We keep getting asked for the same thing by plants that move heavy fabrications between bays: a flat, self-driving transfer cart on floor rails. The buyer is the plant's own maintenance or automation team. They put it on one line and look after it themselves, so battery, electrics and grease points must be reachable without crawling underneath, and no cover may need more than one person or weigh over 25 kg. Expect 60 carts a year. It's a mid-priced product: it has to last, but nobody pays for show.

It carries 3 t, on loads up to 4.8 m long and 2 m wide. The load's centre stays between the rails, but a short heavy piece may sit toward either end. The deck can't be more than 275 mm above the rail top, or it won't go under the transfer tables. The whole cart has to stay within 7 m long, 2.7 m wide and 600 mm high, and under 4 t empty for the hall crane. The track is there already: level P38 rail, head 68 mm wide, rail centres 1200 mm apart. The halls are indoors, with grinding dust and splashes from floor washing.

It should do at least 20 m/min, run six hours of normal work on a charge with no cable or live rail along the track, and recharge by itself at a station. It answers calls from 16 stations, stops within 5 mm of the mark, and can also be driven by radio remote. People cross the track, so from full speed it must stop short of anyone standing there. If power fails, it brakes.

We have the usual equipment builder's shop: machining, sheet work, welding, assembly and paint. Foundries, forges, moulders, platers, heat treaters, rubber and plastics firms and electronics assemblers are all within reach.

# The design

**Where the height goes**

The deck limit rules everything. At 275 mm with a 10 mm plate, the underside is at 265. A 250 mm wheel with a 20 mm flange reaches 125 + 145 = 270, so it would cut into the deck. A 200 mm wheel reaches 220. I take that and set the deck at 250, underside 240.

Drive, battery and controls could lie flat under the deck. But then every repair needs a pit or a hatch in the load surface, perhaps under a load. I put them in a full-width box at the front instead, 700 long and 500 high, with loose lids. The box won't pass under a transfer table, so the cart has to back in, deck first. On a 6000 x 2300 body that leaves 5300 x 2300 of free deck, enough for the 4.8 x 2 m load.

**The frame and its load**

I budget 3500 kg for the empty cart. The worst wheel has the whole load above it: 29.4 kN plus a quarter of 34.3 kN, about 38 kN.

The main beams run directly over the rails. Beams at the deck edges would be easier to reach, but all the load would then have to come back 550 mm through the cross members. Each main beam is S355 tube, 180 x 120 x 12. With 3 t at mid-span over one rail, and about 12 kN of deck and frame spread along it, the moment is 36 + 7 = 43 kN m over the 4890 mm wheelbase. The section modulus is 279 cm³, so the stress is about 155 MPa. The deck plate, welded on top, helps further.

Cross beams every 442 mm, flat stiffeners between them and 10 mm outriggers to the rims carry the deck. These are sawn or laser-cut pieces, which suits 60 frames a year because no tooling is needed. The deck comes in three plates, butt welded over cross beams.

At each wheel two 20 mm cheeks straddle it and join the beams on either side. Above the windows for the bearing bolts' nuts only 28 mm of cheek height remains. That is the shallowest section of the cheeks, and I want strain gauges there in the first proof load. Its stress must be worked out before that (item 4).

**Wheels in a frame that has been welded**

A 6 m weldment pulls out of line. I could bore the bearing seats afterwards, but every frame would then need a large machine. Instead, a laser-cut pad is welded into each pair of cheeks, and the bearing housings hang from it on two M16 bolts each. Shim packs of 0 to 8 mm give 4 mm up or down. The 20 mm holes in foot and pad give 4 mm along and across. Wheel load presses the foot on its pad, and the bolts only hold sideways: 2 x 70 kN x 0.15 = 21 kN of friction, against an allowance of 5 kN at the flange.

Spherical roller bearings 50 x 90 x 23 accept the remaining tilt. Each carries 19 kN. With a rating of about 100 kN, at 38 rpm, that gives some 100,000 hours; a steady push at the flange would cut it sharply. The inner bearing locates and the outer floats.

The wheels are cast 42CrMo4, turned, hardened to 35 HRC and ground on bore and tread. Tread pressure is 38 kN / (200 x 42 mm flat head) = 4.5 MPa. The flange stands 5 mm clear of the side of the rail head. Housings are cut from 50 mm plate and machined, which avoids a pattern. Axles are turned C45. At the 60 mm wheel seat they bend with 19 kN x 83.5 mm = 1.6 kN m, or 75 MPa before the keyway and press fit.

Lip seals keep out dust. Grease goes in at each cover, passes through the bearing and leaves by a relief valve below. Tubes bring the front four nipples under the lids and the rear four to the rear plate.

**Grip, not power**

Accelerating 6500 kg at 0.15 m/s² takes 975 N, and rolling 225 to about 550 N, so 1.2 to 1.5 kN. The idlers stand far back, at 5340 mm from the front, so that a load on the tail still leaves about 15 kN on the driven front wheels. At a friction of 0.12 they grip 1.8 kN. That is enough, but not by much on greasy rail.

Two motors, one per wheel, would need a second drive, brake and encoder, and would have to be kept in step. I use one 1.5 kW, 48 V servo and a 39.8:1 shaft-mounted reducer on the left axle, with a cross shaft and gear couplings to the right wheel. Rated pull is 9.55 x 39.8 x 0.94 / 0.1 m = 3.6 kN, more than the ramp asks; only a loaded front axle can use the surplus. Speed is 1500 / 39.8 x π x 0.2 = 23.7 m/min.

Peak axle torque is 714 N m. If the left wheel slips, up to all of it goes through the 45 mm cross shaft: 40 MPa before the keyways. The coupling keys are overloaded: 31.7 kN / (26 x 3.5 mm) = 350 MPa, where normalised C45 yields at about 305 (item 4). A torque arm 185 mm long takes the reaction, 3.9 kN, into a lug under the box floor.

**Energy and charging**

A cable reel is ruled out by the brief. Lead-acid would be much heavier for the same energy and dislikes short top-ups. A 51.2 V, 150 Ah LiFePO4 pack weighs 64 kg and holds 7.7 kWh. Using 80% of it allows an average of 1 kW for six hours. Cruising loaded should take about 450 W.

For charging, two copper plates sit on a ramped insulator on the right side. The station's sprung shoes stand 20 mm off the box side, and the plates stand 36 off it, so the shoes are lifted 16, give or take 5 of side play. The plates are dead until a contactor closes. A hand-plugged socket fills a flat pack.

**Stopping**

The spring brake gives 8 x 39.8 / 0.1 m = 3.2 kN, more than the 1.8 kN of grip when the cart is empty or loaded on the tail. There a stronger one would only skid. With the load on the tail, 1.8 kN on 6500 kg is 0.28 m/s². From 0.395 m/s that takes 0.28 m, plus 0.08 m for 0.2 s of delay: 0.36 m, leaving out the help of rolling drag. The scanner's stop field ends 0.5 m ahead of the bumpers, and longer fields slow the cart earlier.

Both scanners look under their bumpers, about 100 mm above the rail top. Over the bumpers, the front one would miss objects lower than about 240 mm, and a person lying there. Down here it needs wiping more often.

The bumpers cannot absorb a full-speed hit. They guard at 3 m/min, when the fields are drawn in for docking. Contact liners in soft rubber trip the same safety relay.

At stations a tag starts the slowdown. Inductive switches then bring the cart to 1 m/min and stop it. With 0.1 s of delay and the normal ramp that is 1.7 + 0.9 = 2.6 mm.

**Wiring, assembly and service**

Leads from below plug into sockets in the box floor. The rear devices share a junction box and one trunk in a steel conduit, so nothing lies on the deck.

The frame is welded, straightened and painted with the pads' undersides masked. The lines of the rails are then painted in black on the deck, and on the box's back wall, where a load doesn't cover them: the load's centre must stay between them. Complete wheelsets are lifted to the pads. The left front one is set to the torque lug and the others are aligned to it. Then come reducer, cross shaft, end fittings, electrical plate and motor, with the battery and the lids last. The hatch weighs 18 kg and lifts off by an eye.

**Check against the brief**

- Payload 3 t: to be tested. With the load's centre between the rails and ahead of the idlers, main beams (155 MPa against 355) and axles (75 against about 305) stay below yield, and the bearings last as calculated. Fatigue isn't shown yet; the cheeks need a stress sum and the proof load (item 4). Missed for a short piece centred on the last 660 mm of deck: behind the idlers it takes grip off the front wheels (item 1 below). With 3 t on the very deck edge the cart would nearly tip: 16 kN m against about 17 for a cart of only 2900 kg. The painted lines of the rails warn of it, but don't prevent it; the buyer must say whether loading needs stops too.
- Load 4.8 x 2 m: met, 5.3 x 2.3 m.
- Deck height: met, 250 mm. The box is higher, so only the deck end goes under a table; a line where the cart must pass right through can't use this layout (item 3 below).
- Envelope: met, 6220 long over the bumpers, 2420 wide over the switch rollers, 545 high over the lifting eye.
- Empty mass: 3500 kg budgeted against 4000; to be weighed.
- Track: met, P38 at 1200.
- Speed: met, 23.7 m/min.
- Six hours with no cable or live rail: the energy sum allows it; to be tested over a shift. Continuous rated torque, at 1700 W, would not last that long.
- Automatic charging: provided; to be tested.
- Calls and remote: provided for by the controller, wireless client, tag reader and radio receiver; to be tested with all 16 stations.
- Stop within 5 mm: 2.6 mm calculated; to be tested.
- Stopping short of a person standing: to be tested, on wet rail too; 0.36 m calculated within 0.5 m, at a friction of 0.12. The scanners miss objects lower than about 100 mm above the rail top, so the test must include a person lying between the rails, where the floor may be 134 mm lower still. A body 200 mm thick would reach only 66 mm there and be missed. The buyer must say how low the floor lies; if it is 100 mm or more below the rail top, a lower-looking sensor must be added.
- Braking on power loss: met by the spring brake.
- Dust and splashes: seals and gaskets fitted; to be tested.
- Service: met for battery, controls, grease nipples and covers. Missed for the position switches, the tag reader, the alarms, the rear junction box and the plugs under the box floor, which need a crane or a pit, as a wheel change does (item 2).
- Mid price: not costed; to be worked out for 60 carts a year before release.

**What is to be done next**

None of this is in the model below yet. Items 1, 2, 4 and 5 hold up its release; 3 is for the buyer to answer.

1. Move the idlers aft until a 3 t piece centred at the deck's very end leaves the front wheels enough grip. The last cross beam stands only 28 mm behind their bearing pads, so it needs a new place too. Wheel load and beam stress must then be worked out again.
2. Put screwed hand covers in the end plates and box sides, and bring the parts missed under Service within arm's reach of them. Those in the end plates must sit flush behind the bumpers, which come off with three screws each.
3. Must the box ever pass under a table? Does loading need stops against a load on the deck's edge? How far below the rail top does the floor between the rails lie?
4. Work out the stress in the cheeks above the nut windows, and fatigue there, at the main beams' welds and at the axles' wheel seats. Lengthen the coupling hubs and keys, or lower the drive's torque limit, until the keys stay below yield.
5. Work out the cost for 60 carts a year.

design.py (build123d, millimetres) builds the pieces and their assembly, and ends with product, the parts list, where each made piece names the folder of its shop programs. Its other words: bodies: what moves as one, the first standing still; joins: how the copies of a body hold; joints: a tree, each at 0 in the pose drawn; lifts_off: kept on by its weight, or free to be pulled out; couples: gears, screws, belts and cables; cables: drawn only; order: each copy with the way it comes from, and how far; show: about six seconds of the product at work; stands: false if it is held, hung or bolted down; mounted: what a wall, door or bench holds; carries: the load of its use; yearly: how many are made in a year; spec: the ratings, loads, sizes and flows of such a product; drives: what moves each axis; tools: tool points with their payload; unit: two parts of one bought reducer or screw. Part 1 of 4:

FILE: design.py
"""Rail guided transfer cart (RGV), 3 t, lithium battery.

x runs across the cart and y rearward from its front plate. Heights (names that end in _H, and h) count from the rail top.
"""
import math

from build123d import *


# ---- Body and track
LENGTH, WIDTH, HEIGHT = 6000, 2300, 500
HALF = WIDTH / 2
DECK_H, BOX_L = 250, 700
RIM_H, SKIRT_H, SKIRT_W = 102, 20, 1560  # lower edges of the rim and of the end plates' middle part
PLATE, WALL = 10, 6  # deck, rims and ribs; box and end plates
UNDER_H = DECK_H - PLATE
TRACK = 1200  # rail centres
RAIL_TALL, RAIL_HEAD, RAIL_FOOT, RAIL_WEB = 134, 68, 114, 13  # P38 rail
RAIL_L, RAIL_Y = 10000, -2250  # length and front end of the track
TRAVEL = (-2000, 1600)  # the cart runs the whole of a track with 16 stations and end buffers; this is what one length of it allows
SIDES = (-1, 1)

# ---- Frame under the deck
BEAM_W, BEAM_D, BEAM_T = 120, 180, 12
BEAM_H = UNDER_H - BEAM_D
AXLE_Y = (450, 5340)  # the idlers stand far aft, so that a load on the tail still leaves 15 kN on the driven wheels
WHEEL_ROOM, CAP_LEDGE = 160, 4  # from an axle to the beams' ends; what their caps leave for the weld
CHEEK_L, CHEEK_T, CHEEK_H = 880, 20, 50
# A pad is welded into the notches of each pair of cheeks, and the wheel's two housings are bolted up against it. Nothing is machined after welding
BEARING_PAD, BEARING_PAD_T, WHEEL_WINDOW, NOTCH_PLAY = (280, 220), 20, (224, BEAM_W), 1
NUT_WINDOW, NUT_WINDOW_R = (56, 28), 8  # room in a cheek for a housing's nut, and the spanner that holds it
CROSS_W, CROSS_D, CROSS_T = 100, 120, 8
DECK_PLATES, BAYS = 3, 12
DECK_PLATE_L = (LENGTH - BOX_L) / DECK_PLATES
BAY = (LENGTH - BOX_L) / BAYS
STATIONS = [BOX_L + BAY * k for k in range(1, BAYS)]
AT_CHEEKS = [y for y in STATIONS if abs(y - AXLE_Y[1]) < CHEEK_L / 2]
CLEAR_OF_CHEEKS = [y for y in STATIONS if y not in AT_CHEEKS]
STIFFENER_X, STIFFENER_D, RIM_FLANGE_W = 180, 80, 50
RIM_IN = HALF - PLATE
BEAM_OUT = TRACK / 2 + BEAM_W / 2
CONDUIT_D, CONDUIT_T, CONDUIT_HOLE = 25, 1.5, 26
CONDUIT_H = UNDER_H - CROSS_D - CONDUIT_D / 2
CONDUIT_HOLE_H = CONDUIT_H + (CONDUIT_HOLE - CONDUIT_D) / 2
SIDE_CONDUIT_X, REAR_CONDUIT_X = 760, 300
CONDUIT_Y, SIDE_CONDUIT_L, REAR_CONDUIT_L = 685, 2720, 5120
CONDUITS = ((-SIDE_CONDUIT_X, SIDE_CONDUIT_L), (SIDE_CONDUIT_X, SIDE_CONDUIT_L), (REAR_CONDUIT_X, REAR_CONDUIT_L))

# ---- Side rims; the right one is like the left
RIM_L = (LENGTH - BOX_L) / 2  # each rim is two plates, butt welded
POCKET_Y, POCKET_H, POCKET_W, POCKET_TALL, POCKET_R = (1255, 3955), 178, 200, 94, 14
LIFT_W, LIFT_D, LIFT_T = 220, 120, 8  # the tube behind each pocket
PIN_D, PIN_HOLE, PIN_IN = 22, 22.5, 30
RIB_Y = [y for y in CLEAR_OF_CHEEKS if min(abs(y - p) for p in POCKET_Y) > LIFT_W]
STOP_Y, STOP_H, STOP_BEZEL, STOP_WINDOW = 3570, 174, (120, 110), (80, 70)

# ---- Box
LID_T, LID_GAP, LID_LIP, SEAMS = 3, 4, 3, (-325, 750)
LID_R, LEDGE = 3, 30  # the lids' corners; the ledge under them
# The lids lie loose on a foam strip and lift off without tools, the hatch (18 kg) by its eye. Two ribs under each drop into the ledge's opening
LID_RIB_D, LID_RIB_LEAD, LID_PLAY = 16, 8, 2
# Foam gaskets are drawn free. In those that are screwed, a steel washer in each hole takes the screw's pull and stops the squeeze at a third
GASKET_T, GASKET_FITTED, STOP_WASHER_D = 3, 2, 15
THIN_GASKET_T, THIN_GASKET_FITTED, WASHER_D, WASHER_BORE = 1.5, 1, 10, 5.3
FOAM_GRIP = 0.96  # holes in foam are this much under size, and keep their washers
WALL_H = HEIGHT - LID_T - GASKET_T
FLOOR_H = UNDER_H + WALL
INNER = HALF - WALL
LID_EDGES = [(-HALF, SEAMS[0] - LID_GAP / 2), (SEAMS[0] + LID_GAP / 2, SEAMS[1] - LID_GAP / 2), (SEAMS[1] + LID_GAP / 2, HALF)]
LID_MARGIN = LEDGE + WALL
LID_RIB_L = BOX_L - 2 * (LID_MARGIN + LID_PLAY)
EYE = (100, 340)

# ---- Fittings on the end plates: x and height
SCREEN, SCREEN_BEZEL, SCREEN_GLASS, SCREEN_CUTOUT = (-322, 360), (200, 147), (172, 100), (192, 138)
PANEL, PANEL_BEZEL, PANEL_WINDOW = (116, 381), (490, 128), (450, 90)
SHEET, RECESS, BEZEL_SCREW_IN, TRAY_ROOM = 2, 30, 10, 8
BUTTON_PITCH, BUTTON_HOLE = 60, 22.5  # 22 mm pilot devices, IEC 60947-5-1
BUTTON_X = [BUTTON_PITCH * k for k in range(-3, 4)]
RATING, RATING_SIZE, RATING_T, RATING_SCREW_IN = (453, 431), (138, 96), 1, 6
GRILLE_X, GRILLE_H, GRILLE_RINGS, GRILLE_SLOT, GRILLE_SPOKE = 840, 115, (16, 29, 42), 7, 8
ALARM_EARS, REAR_GRILLE, REAR_STOP = 124, (400, 85), (0, 200)
GRILLES = ((GRILLE_X, GRILLE_H), REAR_GRILLE)
BUMPER_X, BUMPER_H, BUMPER_L, BUMPER_TALL, BUMPER_DEEP, BUMPER_WALL = 640, 172, 1000, 100, 110, 15
BUMPER_BOLTS, BUMPER_ACCESS, LINER_T, PLUG_T = (-240, 0, 240), 20, 8, 10
BUMPER_LEAD, BUMPER_LEAD_HOLE, BAR_L, BAR_W, BAR_T = -460, 22, 860, 40, 5
SLEEVE_D, SLEEVE_HOLE, SLEEVE_L = 12, 11.5, 14  # the bumper's screws pull its bar down on steel sleeves
CORE_L, CORE_X = 200, (-350, -120, 120, 350)  # foam blocks between the screws back the liner
SHELF_H = (38, 38)  # front and rear: both scanners look under their bumpers, so as not to miss what lies low
GUARD_RISE, BRACKET_W, BRACKET_L, BRACKET_LEG, BRACKET_T = 111, 90, 90, 32, 3
BRACKET_SCREW_X, BRACKET_SCREW_UP, BRACKET_SPINE = 35, 21, 24
SCANNER_W, SCANNER_OUT, SCANNER_SCREWS, SCANNER_LEAD = 50, 50, 40, (-55, 65)
GROMMET_HOLE = 16  # lets an M12 plug through
JUNCTION, JUNCTION_SIZE, JUNCTION_SCREWS = (-200, 85), (156, 54, 20), 136  # inside the rear plate
JUNCTION_PORTS, TRUNK_PORT = [(x, y) for y in (14, -14) for x in (-45, -15, 15)], (45, 0)

# ---- Fittings on the box sides
ANGLE_W, ANGLE_T, ANGLE_Y, ANGLE_H = 40, 4, 50, (112, 342)
SHORT_ANGLE_H = 260  # the right one stands at the box's rear, and ends well below the charging shoes
SWITCH_OUT, SWITCH_H, SWITCH_SCREWS = 21, 156, ((-10, -22), (10, 22))
SWITCH_LEAD_Y, SWITCH_LEAD_H = 37, 228
# The charging post's sprung shoes slide along the right side at the plates' heights, and stand 20 off it when free. Insulator and plates form one ramp, from 3 to 36.
# With the cart's side play of 5 each way the shoes are lifted 11 to 21, and pass the isolator's screws by 9 at least
CHARGE_H, INSULATOR, CONTACT, CONTACT_RAMP, INSULATOR_TOE = 365, (400, 150, 25), (310, 40, 10), 60, 2
CONTACT_GAP, CONTACT_STUDS, STUD_HOLE, INSULATOR_SCREWS = 60, 240, 36, (290, 126)
# Each stud is locked in the copper by a washer and nut of its own, in a pocket of the insulator, and the lead's lug goes between the two rear nuts: both joints are all metal.
# The laminate bears only the disc spring's 1 kN, on a wide washer: 3 MPa
STUD_L, STUD_NUT, STUD_POCKET = 60, (8, 13, 6.8), (20, 10)
STUD_WASHER, WIDE_WASHER, DISC_SPRING = (16, 8.4, 1.6), (24, 8.4, 2), (16, 8.2, 1)  # the spring is drawn flat, at its fitted height
ANTENNA, ISOLATOR = (80, 455), (80, CHARGE_H)  # the isolator's handle is sunk in a tray like the side stops'
ISOLATOR_SCREWS = (48, 48)  # four M4 through collar and tray into the switch take its torque
INLET, INLET_FLANGE, INLET_HOLE, INLET_SCREWS = (620, 452), 56, 37, (42, 42)  # socket for a hand-held charging lead

# ---- Wheel group, whose places along the axle count outward from the rail's centre
WHEEL_D, FLANGE_D, WHEEL_BACK, FLANGE_ROOT, FLANGE_TIP, WHEEL_FACE = 200, 240, -54, -37, -40, 46
DISH_R, DISH_DEEP, DISH_SLOPE = (52, 84), 14, 8
AXLE_H = WHEEL_D / 2
SEAT_D, SEAT_PRESS, COLLAR_D, COLLAR_END, SEAL_SEAT_D = 60, 0.06, 70, 58, 60  # wheel seat 60 H7/s6
BEARING_D, BEARING_OD, BEARING_W, BEARING_AT, BEARING_PRESS = 50, 90, 23, 72, 0.02  # 22210, shaft m6, housing H7
BEARING_END = BEARING_AT + BEARING_W
NUT_PITCH, NUT_W, RELIEF_D, RELIEF_W, AXLE_END = 1.5, 11, 47.5, 4, 108  # KMK 10 lock nut, M50 x 1.5
SHAFT_D, SLIDE_FIT = 45, 0.03  # reducer and coupling bores 45 H7
WHEEL_KEY, REDUCER_KEY, COUPLING_KEY = (18, 11, 80), (14, 9, 100), (14, 9, 40)  # DIN 6885 A
KEY_DEPTH = {18: 7, 14: 5.5}
HOUSING_AT, HOUSING_T, SPIGOT_PLAY = BEAM_W / 2, 40, 0.1  # the play of a cover in its housing
HOUSING_END = HOUSING_AT + HOUSING_T
HOUSING_TOP, HOUSING_HALF, HOUSING_R = 60, 62, 40  # from the axle to the foot's face, and to the sides and bottom; the lower corners
HOUSING_FOOT, HOUSING_FOOT_R, HOUSING_ROOT_R = (224, 20), 3, 11
# The weld's pull is taken up when the wheels are aligned: 4 up or down by the shims, 4 along and across by the oversize holes in foot and pad.
# The left front wheel is set first, to the torque lug, and the others square and level with it; each housing stands 2 off its axle's collar.
# The wheel's load presses the foot on the pad. Two M16 8.8 at 70 kN hold 21 kN by friction, against 2 kN of traction and 5 kN at the flange.
HOUSING_BOLTS, HOUSING_HOLE, SHIM_T = 180, 20, 4
BOLT_AT, BOLT_WASHER = HOUSING_AT + HOUSING_T / 2, (30, 17, 3)
PAD_UNDER = HOUSING_TOP + SHIM_T
PAD_OVER = PAD_UNDER + BEARING_PAD_T
FLOAT, SEAL_W, WHEEL_SEAL_OD, SHAFT_SEAL_OD, SEAL_PRESS, SEAL_GAP = 2, 8, 72, 62, 0.3, 2  # lip seals, DIN 3760 form A
LOCATING_BORE = 82
COVER_D, COVER_T, COVER_BOSS_D, COVER_TALL, COVER_ROOM_D, COVER_ROOM, COVER_PCD = 116, 12, 86, 20, 76, 10, 102
COVER_SPIGOT = HOUSING_END - BEARING_END - FLOAT
COVER_TAP, COVER_DRILL, GREASE_TAP = 15, 17.5, 8
# A tube leads from each cover to a nipple: the front wheels' stand on the box floor, under the lids, the rear wheels' on the rear plate
GREASE_X = [s * (TRACK / 2 + e * (HOUSING_END + COVER_T / 2)) for s in SIDES for e in (1, -1)]
NIPPLE_Y, NIPPLE_H, NIPPLE_PITCH, NIPPLE_TAIL, FITTING_L = 645, 70, 1, 18, 16
# Fresh grease enters at the cover and pushes the old through the bearing, out by a valve under the housing. That opens at 0.1 bar; the seals' lips bear 0.5
VALVE_THREAD, VALVE_PITCH, VALVE_TAP, VALVE_DRILL, VALVE_BORE, VALVE_IN, VALVE_L = 8, 1, 9, 22.5, 5, 7, 9
GREASE_BORE, RELIEF_BAR = 2.5, 0.1
LEAD_IN, CENTRE_DEEP = 1, 4  # chamfers; 60 degree centres in the axles' ends

# ---- Drive
REDUCER_X, REDUCER_W, REDUCER_R, REDUCER_WALL, HOLLOW_D, HOLLOW_OUT = -335, 130, 78, 19, 65, 40
STAGES = ((68, 20), (54, 15), (52, 16))  # pitch radii of wheel and pinion, from the axle up
SHAFT_RISE = [sum(map(sum, STAGES[:k])) for k in range(4)]
GEAR_PLANES = ((-108, -72), (-69, -45), (-42, -22))
RATIO = math.prod(wheel / pinion for wheel, pinion in STAGES)
MOTOR_H = AXLE_H + SHAFT_RISE[-1]
MOTOR_FLANGE, MOTOR_FLANGE_T, MOTOR_PILOT, MOTOR_PCD, MOTOR_SHAFT, MOTOR_L = 130, 14, 110, 145, 22, 215  # 130 servo flange
MOTOR_NM, MOTOR_PEAK_NM, MOTOR_RPM, EFFICIENCY = 9.55, 19.1, 1500, 0.94
ARM_T, ARM_R, ARM_HOLE, ARM_PCD, ARM_L, ARM_EYE_R = 15, 72, 70, 110, 185, 35
BUSH_D, BUSH_PRESS, BUSH_L, LUG_T, LUG_R = 40, 0.08, 30, 15, 30
COUPLING_X, COUPLING_L, COUPLING_HUB, COUPLING_D, COUPLING_T, COUPLING_PCD, SHAFT_GAP = (-230, 415), 55, 66, 116, 12, 94, 2
FLOOR_OPENING, FLOOR_COVER_LAP = (-472, -82, 168), 22  # from x to x, and its width
FLOOR_SEAL_WINDOW = (128, 146)  # 1 tight on each side of the reducer

# ---- Electrics in and under the box
SENSOR_W, SENSOR_LEG, SENSOR_L, SENSOR_T, SENSOR_H, SENSOR_Y = 230, 60, 270, 5, 70, 195
SENSOR_X = TRACK / 2 - BEAM_W / 2 - CHEEK_T
PROXIMITY_X, PROXIMITY_PITCH, PROXIMITY_HOLE, READER_X, READER_SCREWS, READER_PLUG = 450, 105, 30.5, 350, 64, 16
BATTERY, BATTERY_SIZE, BATTERY_POSTS, BATTERY_POST_H = (-830, 390), (520, 400, 200), (230, 290, 350, 410), 400
BATTERY_STOP_W, BATTERY_STOP_T, BATTERY_STOP_L = 30, 4, 300
STRAP_X, STRAP_W, STRAP_T, STRAP_FOOT, STRAP_SCREW_OUT = (-950, -720), 40, 3, 34, 22
BATTERY_ROOM, PAD_SIZE, PAD_TOP_Y, PAD_STOP_Y = 4, (30, 60, 6), 160, 110  # room round the pack, which foam pads take up
STRAP_RISE = BATTERY_SIZE[2] + BATTERY_ROOM
POWER_Y, FUSE_X, CONTACTORS = 230, -220, ((-110, 230), (-10, 230), (1060, 350))
FOOT_T, FUSE_SCREWS, FOOT_SCREWS = 6, 110, 76
FUSE_POSTS, ISOLATOR_POSTS, CONTACTOR_POSTS, POST_RISE = 60, 36, 28, 66
DUCT, DUCT_L, DUCT_W, DUCT_T, DUCT_SCREWS = (500, 55), 960, 40, 2, (-430, 0, 430)  # takes the heavy leads to and from the right side
CHASSIS, CHASSIS_SIZE, CHASSIS_RISE, CHASSIS_T, CHASSIS_FOOT = (570, 390), (880, 400), 20, 3, 28
CHASSIS_H = FLOOR_H + CHASSIS_RISE
CHASSIS_SCREWS = [(x, CHASSIS[1] + s * (CHASSIS_SIZE[1] / 2 + CHASSIS_FOOT / 2)) for x in (170, 470, 970) for s in SIDES]
SERVO, SERVO_SIZE, SERVO_SCREWS, SERVO_POST_X, PHASE_PITCH = (260, 425), (200, 130, 55), (160, 146), -80, 25
DIN_X, DIN_Y, DIN_L, DIN_W, DIN_TALL, DIN_SCREWS = 610, (250, 545), 740, 35, 7.5, (-350, 0, 350)  # EN 60715 rail
MODULES = {  # x, rail, width, depth, height
    "Safety relay": (296, 0, 72, 100, 110), "Speed monitor": (586, 1, 48, 100, 110), "PLC": (410, 0, 125, 100, 81), "Wireless client": (820, 0, 42, 100, 90),
    "Radio receiver": (910, 0, 70, 90, 65), "Breaker": (660, 1, 36, 84, 72), "Converter": (830, 1, 63, 100, 113),
    "Front terminals": (632, 0, 216, 70, 70), "Rear terminals": (470, 1, 120, 70, 70)}
POLE, SHOULDER, TIERS_H = 12, 20, (298, 308, 318)
BOARD, BOARD_SIZE, BOARD_T, BOARD_HOLE_IN, STANDOFF_L = (600, 400), (120, 80), 1.6, 5, 12
BOARD_H = CHASSIS_H - CHASSIS_T + STANDOFF_L
BOARD_PLUGS = {"J1": (-30, -33), "J2": (20, -33), "J3": (-30, 33), "J4": (0, 33), "J5": (30, 33)}
# Each lead under the cart ends in a keyed M12 plug (IEC 61076-2-101), at a socket in the box floor or on the rear junction box
SOCKETS = {"left switch": (-1105, 85), "left alarm": (-GRILLE_X, 105), "left bumper": (-BUMPER_X - BUMPER_LEAD, 90), "front scanner": (SCANNER_LEAD[0], 90),
           "right bumper": (BUMPER_X + BUMPER_LEAD, 90), "reader": (READER_X, 90), "stop switch": (410, 90),
           "front slow switch": (PROXIMITY_X, SENSOR_Y - PROXIMITY_PITCH), "rear slow switch": (490, 90), "right alarm": (GRILLE_X, 90),
           "left stop": (-SIDE_CONDUIT_X, 660), "right stop": (SIDE_CONDUIT_X, 665), "right switch": (1105, 615), "trunk": (REAR_CONDUIT_X, 645)}
SOCKET_THREAD, SOCKET_PITCH, SOCKET_UP, SOCKET_DOWN = 16, 1.5, 10, 18  # M16 x 1.5, EN 60423
PLUG_THREAD, PLUG_PITCH, PLUG_IN, PLUG_L = 12, 1, 8, 34

CLEARANCE = {3: 3.4, 4: 4.5, 5: 5.5, 6: 6.6, 8: 9, 10: 11, 12: 13.5, 16: 17.5}
PITCH = {3: 0.5, 4: 0.7, 5: 0.8, 6: 1, 8: 1.25, 10: 1.5, 12: 1.75, 16: 2}
SUNK_HEAD = 2.24  # ISO 10642 head over thread size
BASE = (Align.CENTER, Align.CENTER, Align.MIN)
TOP = (Align.CENTER, Align.CENTER, Align.MAX)


# ================================================================ patterns and sketches
def corners(centre, size, inset=0):
    """The four corners of a rectangle, moved in by inset."""
    return [(centre[0] + i * (size[0] / 2 - inset), centre[1] + j * (size[1] / 2 - inset)) for i in SIDES for j in SIDES]


def on_circle(pcd, angles=(45, 135, 225, 315)):
    return [(pcd / 2 * math.cos(math.radians(a)), pcd / 2 * math.sin(math.radians(a))) for a in angles]


def end_taps(shelf_h):
    """Tapped holes (x, y, size) of an end plate, for its bumpers and scanner bracket."""
    return ([(s * (BUMPER_X + b), BUMPER_H, 6) for s in SIDES for b in BUMPER_BOLTS]
            + [(s * BRACKET_SCREW_X, h, 5) for h in (shelf_h + BRACKET_SCREW_UP, shelf_h + GUARD_RISE - BRACKET_SCREW_UP) for s in SIDES])


ALARM_SCREWS = [[(s * x + e * ALARM_EARS / 2, h) for s in SIDES for e in SIDES] for x, h in GRILLES]
STRAP_SCREWS = [(x, BATTERY[1] + s * (BATTERY_SIZE[1] / 2 + BATTERY_ROOM + STRAP_SCREW_OUT)) for x in STRAP_X for s in SIDES]
POWER_SCREWS = ([(FUSE_X + s * FUSE_SCREWS / 2, POWER_Y) for s in SIDES]
                + [(x, y + s * FOOT_SCREWS / 2) for x, y in CONTACTORS for s in SIDES])
FLOOR_COVER = (REDUCER_X + 2, FLOOR_OPENING[1] + FLOOR_COVER_LAP)
FLOOR_COVER_SCREWS = [(x, AXLE_Y[0] + s * (FLOOR_OPENING[2] + FLOOR_COVER_LAP) / 2) for x in (-280, -100) for s in SIDES]
STOP_SCREWS, PANEL_SCREWS = (corners((0, 0), size, BEZEL_SCREW_IN) for size in (STOP_BEZEL, PANEL_BEZEL))
FRONT_TAPS = (end_taps(SHELF_H[0]) + [(*p, 5) for p in corners(PANEL, PANEL_BEZEL, BEZEL_SCREW_IN) + ALARM_SCREWS[0]]
              + [(*p, 3) for p in corners(RATING, RATING_SIZE, RATING_SCREW_IN)])
REAR_TAPS = end_taps(SHELF_H[1]) + [(*p, 5) for p in ALARM_SCREWS[1] + [(JUNCTION[0] + s * JUNCTION_SCREWS / 2, JUNCTION[1]) for s in SIDES]]
RIGHT_SIDE_TAPS = ([(*p, 5) for p in corners((BOX_L / 2, CHARGE_H), INSULATOR_SCREWS) + corners(ISOLATOR, STOP_BEZEL, BEZEL_SCREW_IN)]
                   + [(*p, 4) for p in corners(INLET, INLET_SCREWS)])
REAR_RIM_TAPS = [(STOP_Y - BOX_L - RIM_L + u, STOP_H + v, 5) for u, v in STOP_SCREWS]
FLOOR_TAPS = ([(*p, 6) for p in STRAP_SCREWS + CHASSIS_SCREWS] + [(*p, 5) for p in POWER_SCREWS + FLOOR_COVER_SCREWS]
              + [(DUCT[0] + u, DUCT[1], 5) for u in DUCT_SCREWS])
SOCKET_TAPS = [(*p, SOCKET_THREAD) for p in SOCKETS.values()]
FLOOR_NIPPLE_TAPS, REAR_NIPPLE_TAPS = ([(x, v, 8) for x in GREASE_X] for v in (NIPPLE_Y, NIPPLE_H))
CLINCH_NUTS, CLINCH_HOLE = corners(SERVO, SERVO_SCREWS) + [(DIN_X + u, y) for y in DIN_Y for u in DIN_SCREWS], 6.4  # seat of an M5 self-clinching nut
STANDOFFS, STANDOFF_HOLE = corners(BOARD, BOARD_SIZE, BOARD_HOLE_IN), 4.2
SENSOR_TAPS = [(SENSOR_X - READER_X, s * READER_SCREWS / 2, 5) for s in SIDES]
SWITCH_TAPS = [(SWITCH_OUT - u, SWITCH_H + v - ANGLE_H[0], 4) for u, v in SWITCH_SCREWS]


def pierce(points, d):
    """Round holes in the sketch that is being built."""
    with Locations(*points):
        Circle(d / 2, mode=Mode.SUBTRACT)


def tap(holes):
    for x, y, size in holes:
        pierce([(x, y)], size)


def window(centre, size, radius, more=0):
    with Locations(centre):
        RectangleRounded(size[0] + more, size[1] + more, radius, mode=Mode.SUBTRACT)


def outline(points, plane=Plane.XY):
    """A closed outline; a third number rounds that corner."""
    with BuildSketch() as sketch:
        Polygon(*[p[:2] for p in points], align=None)
        for x, y, radius in (p for p in points if len(p) == 3):
            fillet(sketch.vertices().sort_by_distance((x, y, 0))[0], radius)
    return plane * sketch.sketch


def folded(points, thickness, plane):
    """The section of bent sheet about its middle line, with an inside radius of one thickness."""
    with BuildSketch() as sketch:
        with BuildLine():
            FilletPolyline(*points, radius=1.5 * thickness)
        trace(line_width=thickness)
    return plane * sketch.sketch


def hat(width, rise, foot, t):
    """Middle line of a hat section: inside width, height under its top, and feet."""
    half = [(width / 2 + t / 2, rise + t / 2), (width / 2 + t / 2, t / 2), (width / 2 + foot, t / 2)]
    return [(-u, v) for u, v in reversed(half)] + half


# ================================================================ welded frame
def box_tube(w, d, t, length):
    with BuildPart() as tube:
        with BuildSketch():
            RectangleRounded(w, d, 2 * t)
            RectangleRounded(w - 2 * t, d - 2 * t, t, mode=Mode.SUBTRACT)
        extrude(amount=length)
    return tube.part


def flat_bar(w, t, length):
    with BuildPart() as bar:
        Box(w, t, length, align=BASE)
    return bar.part


def ring(outside, inside, length):
    with BuildPart() as tube:
        with BuildSketch():
            Circle(outside / 2)
            Circle(inside / 2, mode=Mode.SUBTRACT)
        extrude(amount=length)
    return tube.part


MAIN_BEAM_L = AXLE_Y[1] - AXLE_Y[0] - 2 * WHEEL_ROOM
NOSE_BEAM_L = AXLE_Y[0] - WHEEL_ROOM - WALL
TAIL_BEAM_L = LENGTH - WALL - AXLE_Y[1] - WHEEL_ROOM
CROSS_L = TRACK - BEAM_W
SHORT_CROSS_L = CROSS_L - 2 * CHEEK_T
STIFFENER_L = BAY - CROSS_W
RIM_FLANGE_L = LENGTH - WALL - BOX_L
LIFT_L = RIM_IN - BEAM_OUT
PIN_AT = LIFT_L + PLATE - PIN_IN


def make_main_beam():
    return box_tube(BEAM_W, BEAM_D, BEAM_T, MAIN_BEAM_L)


def make_nose_beam():
    return box_tube(BEAM_W, BEAM_D, BEAM_T, NOSE_BEAM_L)


def make_tail_beam():
    return box_tube(BEAM_W, BEAM_D, BEAM_T, TAIL_BEAM_L)


def make_beam_cap():
    with BuildPart() as cap:
        with BuildSketch():
            RectangleRounded(BEAM_W - 2 * CAP_LEDGE, BEAM_D - 2 * CAP_LEDGE, 2 * BEAM_T - CAP_LEDGE)
        extrude(amount=WALL)
    return cap.part


def make_cross_beam():
    return box_tube(CROSS_W, CROSS_D, CROSS_T, CROSS_L)


def make_short_cross_beam():
    return box_tube(CROSS_W, CROSS_D, CROSS_T, SHORT_CROSS_L)


def make_deck_stiffener():
    return flat_bar(PLATE, STIFFENER_D, STIFFENER_L)


def make_rim_flange():
    return flat_bar(RIM_FLANGE_W, PLATE, RIM_FLANGE_L)


def make_side_conduit():
    return ring(CONDUIT_D, CONDUIT_D - 2 * CONDUIT_T, SIDE_CONDUIT_L)


def make_rear_conduit():
    return ring(CONDUIT_D, CONDUIT_D - 2 * CONDUIT_T, REAR_CONDUIT_L)


def make_lifting_tube():
    with BuildPart() as tube:
        add(box_tube(LIFT_W, LIFT_D, LIFT_T, LIFT_L))
        with Locations((0, 0, PIN_AT)):
            Cylinder(PIN_HOLE / 2, LIFT_D, rotation=(90, 0, 0), mode=Mode.SUBTRACT)
    return tube.part


def make_lifting_pin():
    with BuildPart() as pin:
        Cylinder(PIN_D / 2, LIFT_D, align=BASE)
    return pin.part


CHEEK_LOW, CHEEK_TOP, CHEEK_TAPER = CHEEK_H - AXLE_H, UNDER_H - AXLE_H, (160, 50)
PAD_HOLES = corners((0, 0), (HOUSING_BOLTS, 2 * BOLT_AT))


def make_wheel_cheek():
    """About its axle, with a notch for the bearing pad."""
    notch = (BEARING_PAD[0] + NOTCH_PLAY) / 2
    half = [(notch, PAD_OVER), (notch, CHEEK_LOW), (CHEEK_L / 2 - CHEEK_TAPER[0], CHEEK_LOW), (CHEEK_L / 2, CHEEK_LOW + CHEEK_TAPER[1]), (CHEEK_L / 2, CHEEK_TOP)]
    with BuildPart() as cheek:
        with BuildSketch():
            Polygon(*half, *[(-x, y) for x, y in reversed(half)], align=None)
            for s in SIDES:
                window((s * HOUSING_BOLTS / 2, PAD_OVER), (NUT_WINDOW[0], 2 * NUT_WINDOW[1]), NUT_WINDOW_R)
        extrude(amount=CHEEK_T)
    return cheek.part


def make_bearing_pad():
    """One plate round the wheel, so that both its housings have the same plane."""
    with BuildPart() as pad:
        with BuildSketch():
            RectangleRounded(*BEARING_PAD, 10)
            window((0, 0), WHEEL_WINDOW, 4)
            pierce(PAD_HOLES, HOUSING_HOLE)
        extrude(amount=BEARING_PAD_T)
    return pad.part


def outrigger(root):
    """A rib from the beam or cheek at x = root out to the rim, where it sits on the rim's flange."""
    with BuildPart() as rib:
        with BuildSketch():
            Polygon((root, BEAM_H + 2 * BEAM_T), (SIDE_CONDUIT_X + CONDUIT_HOLE, BEAM_H + 2 * BEAM_T), (RIM_IN - RIM_FLANGE_W, RIM_H + PLATE),
                    (RIM_IN, RIM_H + PLATE), (RIM_IN, UNDER_H), (root, UNDER_H), align=None)
            pierce([(SIDE_CONDUIT_X, CONDUIT_HOLE_H)], CONDUIT_HOLE)
        extrude(amount=PLATE)
    return rib.part


def make_outrigger():
    return outrigger(BEAM_OUT)


def make_short_outrigger():
    return outrigger(BEAM_OUT + CHEEK_T)


def make_deck_plate():
    with BuildPart() as plate:  # three plates, butt welded over cross beams and ground flush; the black lines of the rails, painted on them and on the back wall, aren't drawn
        Box(WIDTH, DECK_PLATE_L, PLATE, align=BASE)
    return plate.part


def make_front_rim():
    with BuildPart() as rim:
        with BuildSketch():
            with Locations((0, RIM_H)):
                Rectangle(RIM_L, UNDER_H - RIM_H, align=Align.MIN)
            window((POCKET_Y[0] - BOX_L, POCKET_H), (POCKET_W, POCKET_TALL), POCKET_R)
        extrude(amount=PLATE)
    return rim.part


def make_rear_rim():
    with BuildPart() as rim:
        with BuildSketch():
            with Locations((0, RIM_H)):
                Rectangle(RIM_L - WALL, UNDER_H - RIM_H, align=Align.MIN)
            window((POCKET_Y[1] - BOX_L - RIM_L, POCKET_H), (POCKET_W, POCKET_TALL), POCKET_R)
            window((STOP_Y - BOX_L - RIM_L, STOP_H), STOP_WINDOW, 4, TRAY_ROOM)
            tap(REAR_RIM_TAPS)
        extrude(amount=PLATE)
    return rim.part


def end_outline(top, shelf_h):
    """An end plate with tapered lower corners, and the holes for its bumpers' and scanner's leads."""
    half = [(SKIRT_W / 2, SKIRT_H), (HALF, RIM_H), (HALF, top)]
    with BuildSketch() as sketch:
        Polygon(*half, *[(-x, y) for x, y in reversed(half)], align=None)
        pierce([(s * (BUMPER_X + BUMPER_LEAD), BUMPER_H) for s in SIDES] + [(SCANNER_LEAD[0], shelf_h + SCANNER_LEAD[1])], GROMMET_HOLE)
    return sketch.sketch


def grille():
    """Rings of four slots each."""
    with BuildSketch() as sketch:
        for radius in GRILLE_RINGS:
            start = math.degrees(math.asin((GRILLE_SPOKE + GRILLE_SLOT) / 2 / radius))
            for quarter in range(4):
                SlotArc(Edge.make_circle(radius, start_angle=90 * quarter + start, end_angle=90 * quarter + 90 - start), GRILLE_SLOT)
    return sketch.sketch


def make_front_plate():
    slots = grille()
    with BuildPart() as plate:
        with BuildSketch():
            add(end_outline(WALL_H, SHELF_H[0]))
            window(SCREEN, SCREEN_CUTOUT, 2)
            window(PANEL, PANEL_WINDOW, 4, TRAY_ROOM)
            with Locations(*[(s * GRILLE_X, GRILLE_H) for s in SIDES]):
                add(slots, mode=Mode.SUBTRACT)
            tap(FRONT_TAPS)
        extrude(amount=WALL)
    return plate.part


def make_rear_plate():
    slots = grille()
    with BuildPart() as plate:  # like the front plate's lower half
        with BuildSketch():
            add(end_outline(UNDER_H, SHELF_H[1]))
            with Locations(*[(s * REAR_GRILLE[0], REAR_GRILLE[1]) for s in SIDES]):
                add(slots, mode=Mode.SUBTRACT)
            pierce([REAR_STOP], BUTTON_HOLE)
            tap(REAR_TAPS + REAR_NIPPLE_TAPS)
        extrude(amount=WALL)
    return plate.part


def make_back_wall():
    half = [(SKIRT_W / 2, BEAM_H), (INNER, RIM_H), (INNER, WALL_H)]
    with BuildPart() as wall:
        with BuildSketch():
            Polygon(*half, *[(-x, y) for x, y in reversed(half)], align=None)
            with Locations(*[(s * TRACK / 2, UNDER_H) for s in SIDES]):
                Rectangle(BEAM_W + 2 * CHEEK_T + 1, UNDER_H, align=(Align.CENTER, Align.MAX), mode=Mode.SUBTRACT)
            pierce([(x, CONDUIT_HOLE_H) for x, _ in CONDUITS], CONDUIT_HOLE)
        extrude(amount=WALL)
    return wall.part


def make_left_box_side():
    with BuildPart() as side:
        with BuildSketch():
            with Locations((WALL, RIM_H)):
                Rectangle(BOX_L - WALL, WALL_H - RIM_H, align=Align.MIN)
            pierce([(SWITCH_LEAD_Y, SWITCH_LEAD_H)], GROMMET_HOLE)
        extrude(amount=WALL)
    return side.part


def make_right_box_side():
    with BuildPart() as side:
        with BuildSketch():
            with Locations((WALL, RIM_H)):
                Rectangle(BOX_L - WALL, WALL_H - RIM_H, align=Align.MIN)
            pierce([(BOX_L - SWITCH_LEAD_Y, SWITCH_LEAD_H)], GROMMET_HOLE)
            pierce(corners((BOX_L / 2, CHARGE_H), (CONTACT_STUDS, CONTACT_GAP)), STUD_HOLE)
            pierce([ANTENNA], BUTTON_HOLE)
            pierce([INLET], INLET_HOLE)
            window(ISOLATOR, STOP_WINDOW, 4, TRAY_ROOM)
            tap(RIGHT_SIDE_TAPS)
        extrude(amount=WALL)
    return side.part


def make_box_floor():
    left, right, width = FLOOR_OPENING
    with BuildPart() as floor:
        with BuildSketch():
            with Locations((0, BOX_L / 2)):
                Rectangle(2 * INNER, BOX_L - 2 * WALL)
            window(((left + right) / 2, AXLE_Y[0]), (right - left, width), 6)
            tap(FLOOR_TAPS + SOCKET_TAPS + FLOOR_NIPPLE_TAPS)
        extrude(amount=WALL)
    return floor.part


def lid_seat(inset):
    """The frame that the three lids lie on."""
    with BuildSketch() as sketch:
        with Locations((0, BOX_L / 2)):
            Rectangle(WIDTH - 2 * inset, BOX_L - 2 * inset)
        for left, right in LID_EDGES:
            window(((left + right) / 2, BOX_L / 2), (right - left, BOX_L), 3, -2 * LID_MARGIN)
    return sketch.sketch


def make_top_frame():
    with BuildPart() as frame:
        extrude(lid_seat(WALL), WALL, dir=(0, 0, 1))
    return frame.part


def angle_section(w, t):
    return outline([(0, 0), (w, 0), (w, t), (t, t), (t, w), (0, w)])


def make_battery_stop():
    with BuildPart() as angle:
        extrude(angle_section(BATTERY_STOP_W, BATTERY_STOP_T), BATTERY_STOP_L / 2, both=True)
    return angle.part


def switch_angle(top):
    with BuildPart() as angle:
        extrude(angle_section(ANGLE_W, ANGLE_T), top - ANGLE_H[0])
        with BuildSketch(Plane.YZ):
            for out, up, size in SWITCH_TAPS:
                with Locations((out, up)):
                    Circle(size / 2)
        extrude(amount=ANGLE_T, mode=Mode.SUBTRACT)
    return angle.part


def make_switch_angle():
    return switch_angle(ANGLE_H[1])


def make_short_switch_angle():
    return switch_angle(SHORT_ANGLE_H)


LUG_L = BOX_L - WALL - AXLE_Y[0] - ARM_L


def make_torque_lug():
    with BuildPart() as lug:  # welded into the corner of back wall and box floor
        with BuildSketch():
            Circle(LUG_R)
            Polygon((0, -LUG_R), (LUG_L, -LUG_R), (LUG_L, UNDER_H - AXLE_H), (-LUG_R, UNDER_H - AXLE_H), (-LUG_R, 0), align=None)
            pierce([(0, 0)], CLEARANCE[16])
        extrude(amount=LUG_T)
    return lug.part


SENSOR_HOLES = ([((SENSOR_X - PROXIMITY_X, k * PROXIMITY_PITCH), PROXIMITY_HOLE) for k in (-1, 0, 1)] + [((SENSOR_X - READER_X, 0), READER_PLUG + 2)])


def make_sensor_bracket():
    t = SENSOR_T
    with BuildPart() as bracket:
        extrude(folded([(t / 2, SENSOR_LEG), (t / 2, t / 2), (SENSOR_W, t / 2)], t, Plane.XZ), SENSOR_L / 2, both=True)
        for point, d in SENSOR_HOLES + [(p[:2], p[2]) for p in SENSOR_TAPS]:
            with Locations(point):
                Hole(d / 2)
    return bracket.part


# ================================================================ lids, panels, brackets and bumpers
def lid(k):
    left, right = LID_EDGES[k]
    with BuildPart() as plate:
        with BuildSketch():
            with Locations((left, -LID_LIP)):
                RectangleRounded(right - left, BOX_L + LID_LIP, LID_R, align=Align.MIN)
            if left < EYE[0] < right:
                pierce([EYE], CLEARANCE[10])
        extrude(amount=LID_T)
    return plate.part


def make_left_lid():
    return lid(0)


def make_hatch():
    return lid(1)


def make_right_lid():
    return lid(2)


def make_lid_rib():
    half = [(LID_RIB_L / 2, 0), (LID_RIB_L / 2, LID_RIB_LEAD - LID_RIB_D), (LID_RIB_L / 2 - LID_RIB_LEAD, -LID_RIB_D)]
    with BuildPart() as rib:  # its sloped ends lead the lid in
        extrude(outline(half + [(-u, v) for u, v in reversed(half)]), LID_T, dir=(0, 0, 1))
    return rib.part


def make_lid_gasket():
    with BuildPart() as gasket:
        extrude(lid_seat(0), GASKET_T, dir=(0, 0, 1))
    return gasket.part


def bezel(size, opening):
    with BuildPart() as frame:
        with BuildSketch():
            RectangleRounded(*size, 4)
            window((0, 0), opening, 1)
            pierce(corners((0, 0), size, BEZEL_SCREW_IN), CLEARANCE[5])
        extrude(amount=SHEET)
    return frame.part


def tray(size, buttons, screws=()):
    """A pan with four folded sides that sinks the buttons behind a bezel."""
    t = SHEET
    with BuildPart() as pan:
        for across, along, plane in ((size[0], size[1], Plane.XZ), (size[1], size[0], Plane.YZ)):
            half = across / 2 + t / 2
            extrude(folded([(-half, RECESS + t), (-half, t / 2), (half, t / 2), (half, RECESS + t)], t, plane), along / 2 - t, both=True)
        with Locations(*[(x, 0) for x in buttons]):
            Hole(BUTTON_HOLE / 2)
        for centre in screws:
            with Locations(centre):
                Hole(CLEARANCE[4] / 2)
    return pan.part


def make_panel_bezel():
    return bezel(PANEL_BEZEL, PANEL_WINDOW)


def bezel_gasket(size, opening):
    with BuildPart() as gasket:
        with BuildSketch():
            RectangleRounded(*size, 4)
            window((0, 0), opening, 4, TRAY_ROOM)
            pierce(corners((0, 0), size, BEZEL_SCREW_IN), FOAM_GRIP * WASHER_D)
        extrude(amount=THIN_GASKET_T)
    return gasket.part


def make_panel_gasket():
    return bezel_gasket(PANEL_BEZEL, PANEL_WINDOW)


def make_isolator_gasket():
    return bezel_gasket(STOP_BEZEL, STOP_WINDOW)


def make_panel_tray():
    return tray(PANEL_WINDOW, BUTTON_X)


def make_stop_bezel():
    return bezel(STOP_BEZEL, STOP_WINDOW)


def make_stop_tray():
    return tray(STOP_WINDOW, [0])


def make_isolator_tray():
    return tray(STOP_WINDOW, [0], corners((0, 0), ISOLATOR_SCREWS))


def make_rating_plate():
    with BuildPart() as plate:
        with BuildSketch():
            RectangleRounded(*RATING_SIZE, 4)
            pierce(corners((0, 0), RATING_SIZE, RATING_SCREW_IN), CLEARANCE[3])
        extrude(amount=RATING_T)
    return plate.part


BRACKET_R = 5
BRACKET_HOLES = corners((0, GUARD_RISE / 2), (2 * BRACKET_SCREW_X, GUARD_RISE - 2 * BRACKET_SCREW_UP))


def make_scanner_bracket():
    """The scanner's shelf and the guard above it, joined by a narrow spine."""
    t = BRACKET_T
    with BuildPart() as bracket:
        extrude(folded([(-BRACKET_L, GUARD_RISE - t / 2), (-t / 2, GUARD_RISE - t / 2), (-t / 2, t / 2), (-BRACKET_L, t / 2)], t, Plane.YZ), BRACKET_W / 2, both=True)
        fillet(bracket.edges().filter_by(Axis.Z).group_by(Axis.Y)[0], BRACKET_R)
        with Locations(*[(s * SCANNER_SCREWS / 2, -SCANNER_OUT) for s in SIDES]):
            Hole(CLEARANCE[4] / 2)
        with BuildSketch(Plane.XZ):
            with Locations(*[(s * (BRACKET_SPINE + BRACKET_W) / 2, GUARD_RISE / 2) for s in SIDES]):
                RectangleRounded(BRACKET_W, GUARD_RISE - 2 * BRACKET_LEG, BRACKET_R)
            with Locations(*BRACKET_HOLES):
                Circle(CLEARANCE[5] / 2)
        extrude(amount=t, mode=Mode.SUBTRACT)
    return bracket.part


NOSE_AT = BUMPER_DEEP - BUMPER_TALL / 2


def d_section(inset, plane=Plane.YZ, back=None):
    """The bumper's D, inset from its outside."""
    r, back = BUMPER_TALL / 2 - inset, inset if back is None else back
    with BuildSketch() as sketch:
        with BuildLine():
            Polyline((-r, NOSE_AT), (-r, back), (r, back), (r, NOSE_AT))
            ThreePointArc((r, NOSE_AT), (0, NOSE_AT + r), (-r, NOSE_AT))
        make_face()
    return plane * sketch.sketch


def make_bumper():
    with BuildPart() as bumper:  # a soft compound, 45 Shore A
        extrude(d_section(0), BUMPER_L / 2, both=True)
        extrude(d_section(BUMPER_WALL), BUMPER_L / 2, both=True, mode=Mode.SUBTRACT)
        with Locations(*[(x, 0, NOSE_AT) for x in BUMPER_BOLTS]):
            Cylinder(BUMPER_ACCESS / 2, BUMPER_TALL, align=BASE, mode=Mode.SUBTRACT)
            Cylinder(SLEEVE_HOLE / 2, NOSE_AT, align=TOP, mode=Mode.SUBTRACT)
        with Locations((BUMPER_LEAD, 0)):
            Cylinder(BUMPER_LEAD_HOLE / 2, NOSE_AT, align=BASE, mode=Mode.SUBTRACT)
    return bumper.part


def make_bumper_plug():
    """Shuts the bumper's inner end, where its lead is joined."""
    with BuildPart() as plug:
        extrude(d_section(BUMPER_WALL, Plane.XY), PLUG_T, dir=(0, 0, 1))
    return plug.part


def make_bumper_core():
    """Soft foam from the clamp bar to the liner: a push on the nose squeezes the liner against it at once, and then it gives the overtravel."""
    with BuildPart() as core:
        extrude(d_section(BUMPER_WALL + LINER_T, back=SLEEVE_L + BAR_T), CORE_L / 2, both=True)
    return core.part


def make_bumper_bar():
    with BuildPart() as bar:
        Box(BAR_L, BAR_W, BAR_T, align=BASE)
        with Locations(*[(x, 0) for x in BUMPER_BOLTS]):
            Hole(CLEARANCE[6] / 2)
    return bar.part


RAMP_RUN = math.tan(math.radians(CONTACT_RAMP))
RAMP_L, INSULATOR_RAMP_L = CONTACT[2] * RAMP_RUN, (INSULATOR[2] - INSULATOR_TOE) * RAMP_RUN


def make_charging_plate():
    length, width, t = CONTACT
    with BuildPart() as plate:  # its ramped ends lift the charging post's sprung shoes
        extrude(outline([(-length / 2, 0), (length / 2, 0), (length / 2 - RAMP_L, t), (RAMP_L - length / 2, t)], Plane.XZ), width / 2, both=True)
        with Locations(*[(s * CONTACT_STUDS / 2, 0, t) for s in SIDES]):
            CounterSinkHole(CLEARANCE[8] / 2, SUNK_HEAD * 8 / 2, counter_sink_angle=90)
    return plate.part


def make_insulator():
    length, width, t = INSULATOR
    half = [(length / 2, 0), (length / 2, INSULATOR_TOE), (length / 2 - INSULATOR_RAMP_L, t)]
    with BuildPart() as block:  # its ends carry the plates' ramps down to the box side; its screws are sunk, and lie outside the shoes' tracks
        extrude(outline(half + [(-u, v) for u, v in reversed(half)], Plane.XZ), width / 2, both=True)
        with Locations(*[(*p, t) for p in corners((0, 0), (CONTACT_STUDS, CONTACT_GAP))]):
            CounterBoreHole(CLEARANCE[8] / 2, STUD_POCKET[0] / 2, STUD_POCKET[1])
        with Locations(*[(*p, t) for p in corners((0, 0), INSULATOR_SCREWS)]):
            CounterSinkHole(CLEARANCE[5] / 2, SUNK_HEAD * 5 / 2, counter_sink_angle=90)
    return block.part


def make_insulator_gasket():
    with BuildPart() as gasket:
        with BuildSketch():
            Rectangle(*INSULATOR[:2])
            pierce(corners((0, 0), (CONTACT_STUDS, CONTACT_GAP)), STUD_HOLE)
            pierce(corners((0, 0), INSULATOR_SCREWS), FOAM_GRIP * WASHER_D)
        extrude(amount=THIN_GASKET_T)
    return gasket.part


STRAP_LINE = hat(BATTERY_SIZE[1] + 2 * BATTERY_ROOM, STRAP_RISE, STRAP_FOOT, STRAP_T)

CHASSIS_LINE = hat(CHASSIS_SIZE[1] - 2 * CHASSIS_T, CHASSIS_RISE - CHASSIS_T, CHASSIS_FOOT + CHASSIS_T, CHASSIS_T)


def make_battery_strap():
    with BuildPart() as strap:
        extrude(folded(STRAP_LINE, STRAP_T, Plane.YZ), STRAP_W / 2, both=True)
        with Locations(*[(0, y - BATTERY[1]) for _, y in STRAP_SCREWS[:2]]):
            Hole(CLEARANCE[6] / 2)
    return strap.part


def make_battery_pad():
    with BuildPart() as pad:  # drawn free
        Box(*PAD_SIZE, align=BASE)
    return pad.part


def make_electrical_plate():
    with BuildPart() as plate:
        extrude(folded(CHASSIS_LINE, CHASSIS_T, Plane.YZ), CHASSIS_SIZE[0] / 2, both=True)
        for points, d in ((CHASSIS_SCREWS, CLEARANCE[6]), (STANDOFFS, STANDOFF_HOLE), (CLINCH_NUTS, CLINCH_HOLE)):
            with Locations(*[(x - CHASSIS[0], y - CHASSIS[1]) for x, y in points]):
                Hole(d / 2)
    return plate.part


def make_floor_cover():
    with BuildPart() as cover:  # shuts the slot along which the reducer slides onto its axle
        with BuildSketch():
            with Locations((sum(FLOOR_COVER) / 2, AXLE_Y[0])):
                RectangleRounded(FLOOR_COVER[1] - FLOOR_COVER[0], FLOOR_OPENING[2] + 2 * FLOOR_COVER_LAP, 4)
            pierce(FLOOR_COVER_SCREWS, CLEARANCE[5])
        extrude(amount=SHEET)
    return cover.part


def make_floor_seal():
    left, right = FLOOR_OPENING[0] - FLOOR_COVER_LAP, FLOOR_COVER[1]
    with BuildPart() as seal:  # hugs the reducer where it rises through the floor
        with BuildSketch():
            with Locations(((left + right) / 2, AXLE_Y[0])):
                RectangleRounded(right - left, FLOOR_OPENING[2] + 2 * FLOOR_COVER_LAP, 4)
            window((REDUCER_X - REDUCER_W / 2, AXLE_Y[0]), FLOOR_SEAL_WINDOW, 0.5)
            pierce(FLOOR_COVER_SCREWS, FOAM_GRIP * STOP_WASHER_D)
        extrude(amount=GASKET_T)
    return seal.part


def make_relay_board():
    with BuildPart() as board:  # switches brake, alarms and charging contactor
        with BuildSketch():
            Rectangle(*BOARD_SIZE)
            pierce(corners((0, 0), BOARD_SIZE, BOARD_HOLE_IN), 3.2)
        extrude(amount=BOARD_T)
    return board.part


# ================================================================ wheel groups and drive line
def turned(profile):
    """A round piece from its half section: radius, place along z, and a corner's radius."""
    with BuildPart() as piece:
        revolve(outline(profile, Plane.XZ), Axis.Z)
    return piece.part


def hub_keyway(bore, key):
    """From the axis to the bottom of a hub's keyway."""
    return bore / 2 + key[1] - KEY_DEPTH[key[0]] + 0.3


WHEEL_RIM = [(WHEEL_D / 2 - 3, WHEEL_FACE), (WHEEL_D / 2, WHEEL_FACE - 3), (WHEEL_D / 2, FLANGE_ROOT, 6), (FLANGE_D / 2, FLANGE_TIP, 5),
             (FLANGE_D / 2, WHEEL_BACK + 2), (FLANGE_D / 2 - 2, WHEEL_BACK)]
WHEEL_BORE = [(SEAT_D / 2 + LEAD_IN, WHEEL_BACK), (SEAT_D / 2, WHEEL_BACK + LEAD_IN), (SEAT_D / 2, WHEEL_FACE - LEAD_IN), (SEAT_D / 2 + LEAD_IN, WHEEL_FACE)]
WHEEL_DISH = [(DISH_R[0], WHEEL_FACE), (DISH_R[0] + DISH_SLOPE, WHEEL_FACE - DISH_DEEP, 6), (DISH_R[1] - DISH_SLOPE, WHEEL_FACE - DISH_DEEP, 6), (DISH_R[1], WHEEL_FACE)]


def make_wheel():
    with BuildPart() as wheel:
        revolve(outline(WHEEL_BORE + WHEEL_DISH + WHEEL_RIM, Plane.XZ), Axis.Z)
        Box(hub_keyway(SEAT_D, WHEEL_KEY), WHEEL_KEY[0], 2 * AXLE_END, align=(Align.MIN, Align.CENTER, Align.CENTER), mode=Mode.SUBTRACT)
    return wheel.part


JOURNAL_D, SHAFT_FIT_D = BEARING_D + BEARING_PRESS, SHAFT_D - SLIDE_FIT
LONG_AXLE_END = TRACK / 2 + COUPLING_X[0] - SHAFT_GAP
SHORT_AXLE_END = TRACK / 2 - COUPLING_X[1] - SHAFT_GAP
CROSS_SHAFT_L = COUPLING_X[1] - COUPLING_X[0] - 2 * SHAFT_GAP
KEY_FROM_END = COUPLING_L / 2 - SHAFT_GAP
WHEEL_KEYWAY = ((WHEEL_BACK + WHEEL_FACE) / 2, SEAT_D, WHEEL_KEY)  # middle, shaft diameter, key
LONG_AXLE_KEYWAYS = [WHEEL_KEYWAY, (-TRACK / 2 - REDUCER_X + REDUCER_W / 2, SHAFT_D, REDUCER_KEY), (KEY_FROM_END - LONG_AXLE_END, SHAFT_D, COUPLING_KEY)]
SHORT_AXLE_KEYWAYS = [WHEEL_KEYWAY, (KEY_FROM_END - SHORT_AXLE_END, SHAFT_D, COUPLING_KEY)]
CROSS_SHAFT_KEYWAYS = [(z, SHAFT_D, COUPLING_KEY) for z in (KEY_FROM_END, CROSS_SHAFT_L - KEY_FROM_END)]
RELIEF = (BEARING_END - 1, BEARING_END - 1 + RELIEF_W)


def axle_end(end):
    """From the end of an axle in to its bearing: the drive stub if it has one, the lock nut's thread, its relief, the bearing seat."""
    stub = [(SHAFT_FIT_D / 2 - LEAD_IN, end), (SHAFT_FIT_D / 2, end - LEAD_IN), (SHAFT_FIT_D / 2, AXLE_END)] if end > AXLE_END else []
    return stub + [(BEARING_D / 2 - LEAD_IN, AXLE_END), (BEARING_D / 2, AXLE_END - LEAD_IN), (BEARING_D / 2, RELIEF[1]), (RELIEF_D / 2, RELIEF[1]),
                   (RELIEF_D / 2, RELIEF[0]), (JOURNAL_D / 2, RELIEF[0])]


AXLE_OUTER = axle_end(AXLE_END) + [(JOURNAL_D / 2, WHEEL_FACE - 1), (SEAT_D / 2 - LEAD_IN, WHEEL_FACE - 1), ((SEAT_D + SEAT_PRESS) / 2, WHEEL_FACE - 4),
                                   ((SEAT_D + SEAT_PRESS) / 2, WHEEL_BACK), (COLLAR_D / 2, WHEEL_BACK)]


def axle_inner(end):
    return axle_end(end) + [(JOURNAL_D / 2, BEARING_AT), (SEAL_SEAT_D / 2 - LEAD_IN, BEARING_AT), (SEAL_SEAT_D / 2, BEARING_AT - 2),
                            (SEAL_SEAT_D / 2, COLLAR_END), (COLLAR_D / 2, COLLAR_END)]


def keyed_shaft(profile, keyways):
    with BuildPart() as shaft:
        revolve(outline(profile, Plane.XZ), Axis.Z)
        for middle, d, (width, tall, length) in keyways:
            with BuildSketch(Plane.YZ.offset(d / 2 - KEY_DEPTH[width])):
                with Locations((0, middle)):
                    SlotOverall(length, width, rotation=90)
            extrude(amount=tall, mode=Mode.SUBTRACT)
    return shaft.part


def axle(end, keyways):
    mouth = CENTRE_DEEP * math.tan(math.radians(30))
    inner = [(0, end - CENTRE_DEEP), (mouth, end), *axle_inner(end)]
    return keyed_shaft([(0, AXLE_END - CENTRE_DEEP), (mouth, AXLE_END), *AXLE_OUTER, *[(r, -z) for r, z in reversed(inner)]], keyways)


def make_idle_axle():
    return axle(AXLE_END, [WHEEL_KEYWAY])


def make_long_drive_axle():
    return axle(LONG_AXLE_END, LONG_AXLE_KEYWAYS)


def make_short_drive_axle():
    return axle(SHORT_AXLE_END, SHORT_AXLE_KEYWAYS)


def make_cross_shaft():
    r = SHAFT_FIT_D / 2
    half = [(0, 0), (r - LEAD_IN, 0), (r, LEAD_IN)]
    return keyed_shaft(half + [(r, CROSS_SHAFT_L - z) for r, z in reversed(half)], CROSS_SHAFT_KEYWAYS)


SPACER_BORE = BEARING_D + 0.1
SPACER_OUTSIDE = [(SEAL_SEAT_D / 2 - LEAD_IN, BEARING_AT), (SEAL_SEAT_D / 2, BEARING_AT - 2), (SEAL_SEAT_D / 2, COLLAR_END), (COLLAR_D / 2, COLLAR_END), (COLLAR_D / 2, WHEEL_FACE)]
SPACER_INSIDE = [(SPACER_BORE / 2 + LEAD_IN, WHEEL_FACE), (SPACER_BORE / 2, WHEEL_FACE + LEAD_IN), (SPACER_BORE / 2, BEARING_AT)]


def make_wheel_spacer():
    return turned(SPACER_OUTSIDE + SPACER_INSIDE)


def make_locating_ring():
    """One on each side of a wheel's inner bearing; the outer bearing floats."""
    return ring(BEARING_OD - 0.5, LOCATING_BORE, FLOAT)


BEARING_FLOOR = BEARING_AT - FLOAT
SEAL_AT = BEARING_FLOOR - SEAL_W
SEAL_LEAD = 30  # degrees, at the mouth of the seal's seat
HOUSING_INSIDE = [(BEARING_OD / 2 + LEAD_IN, HOUSING_END), (BEARING_OD / 2, HOUSING_END - LEAD_IN), (BEARING_OD / 2, BEARING_FLOOR),
                  (WHEEL_SEAL_OD / 2 + LEAD_IN * math.tan(math.radians(SEAL_LEAD)), BEARING_FLOOR), (WHEEL_SEAL_OD / 2, BEARING_FLOOR - LEAD_IN), (WHEEL_SEAL_OD / 2, SEAL_AT),
                  ((SEAL_SEAT_D + SEAL_GAP) / 2, SEAL_AT), ((SEAL_SEAT_D + SEAL_GAP) / 2, HOUSING_AT)]
VALVE_PORT = Plane((0, -HOUSING_HALF, BEARING_FLOOR), x_dir=(1, 0, 0), z_dir=(0, -1, 0))


def housing_outline(more=0):
    """About the axle, clockwise from the foot's right end, and grown by more."""
    end, top, under, side = HOUSING_FOOT[0] / 2 + more, HOUSING_TOP + more, HOUSING_TOP - HOUSING_FOOT[1] - more, HOUSING_HALF + more
    half = [(end, top, HOUSING_FOOT_R + more), (end, under, HOUSING_FOOT_R + more), (side, under, HOUSING_ROOT_R - more), (side, -side, HOUSING_R + more)]
    return half + [(-x, y, r) for x, y, r in reversed(half)]
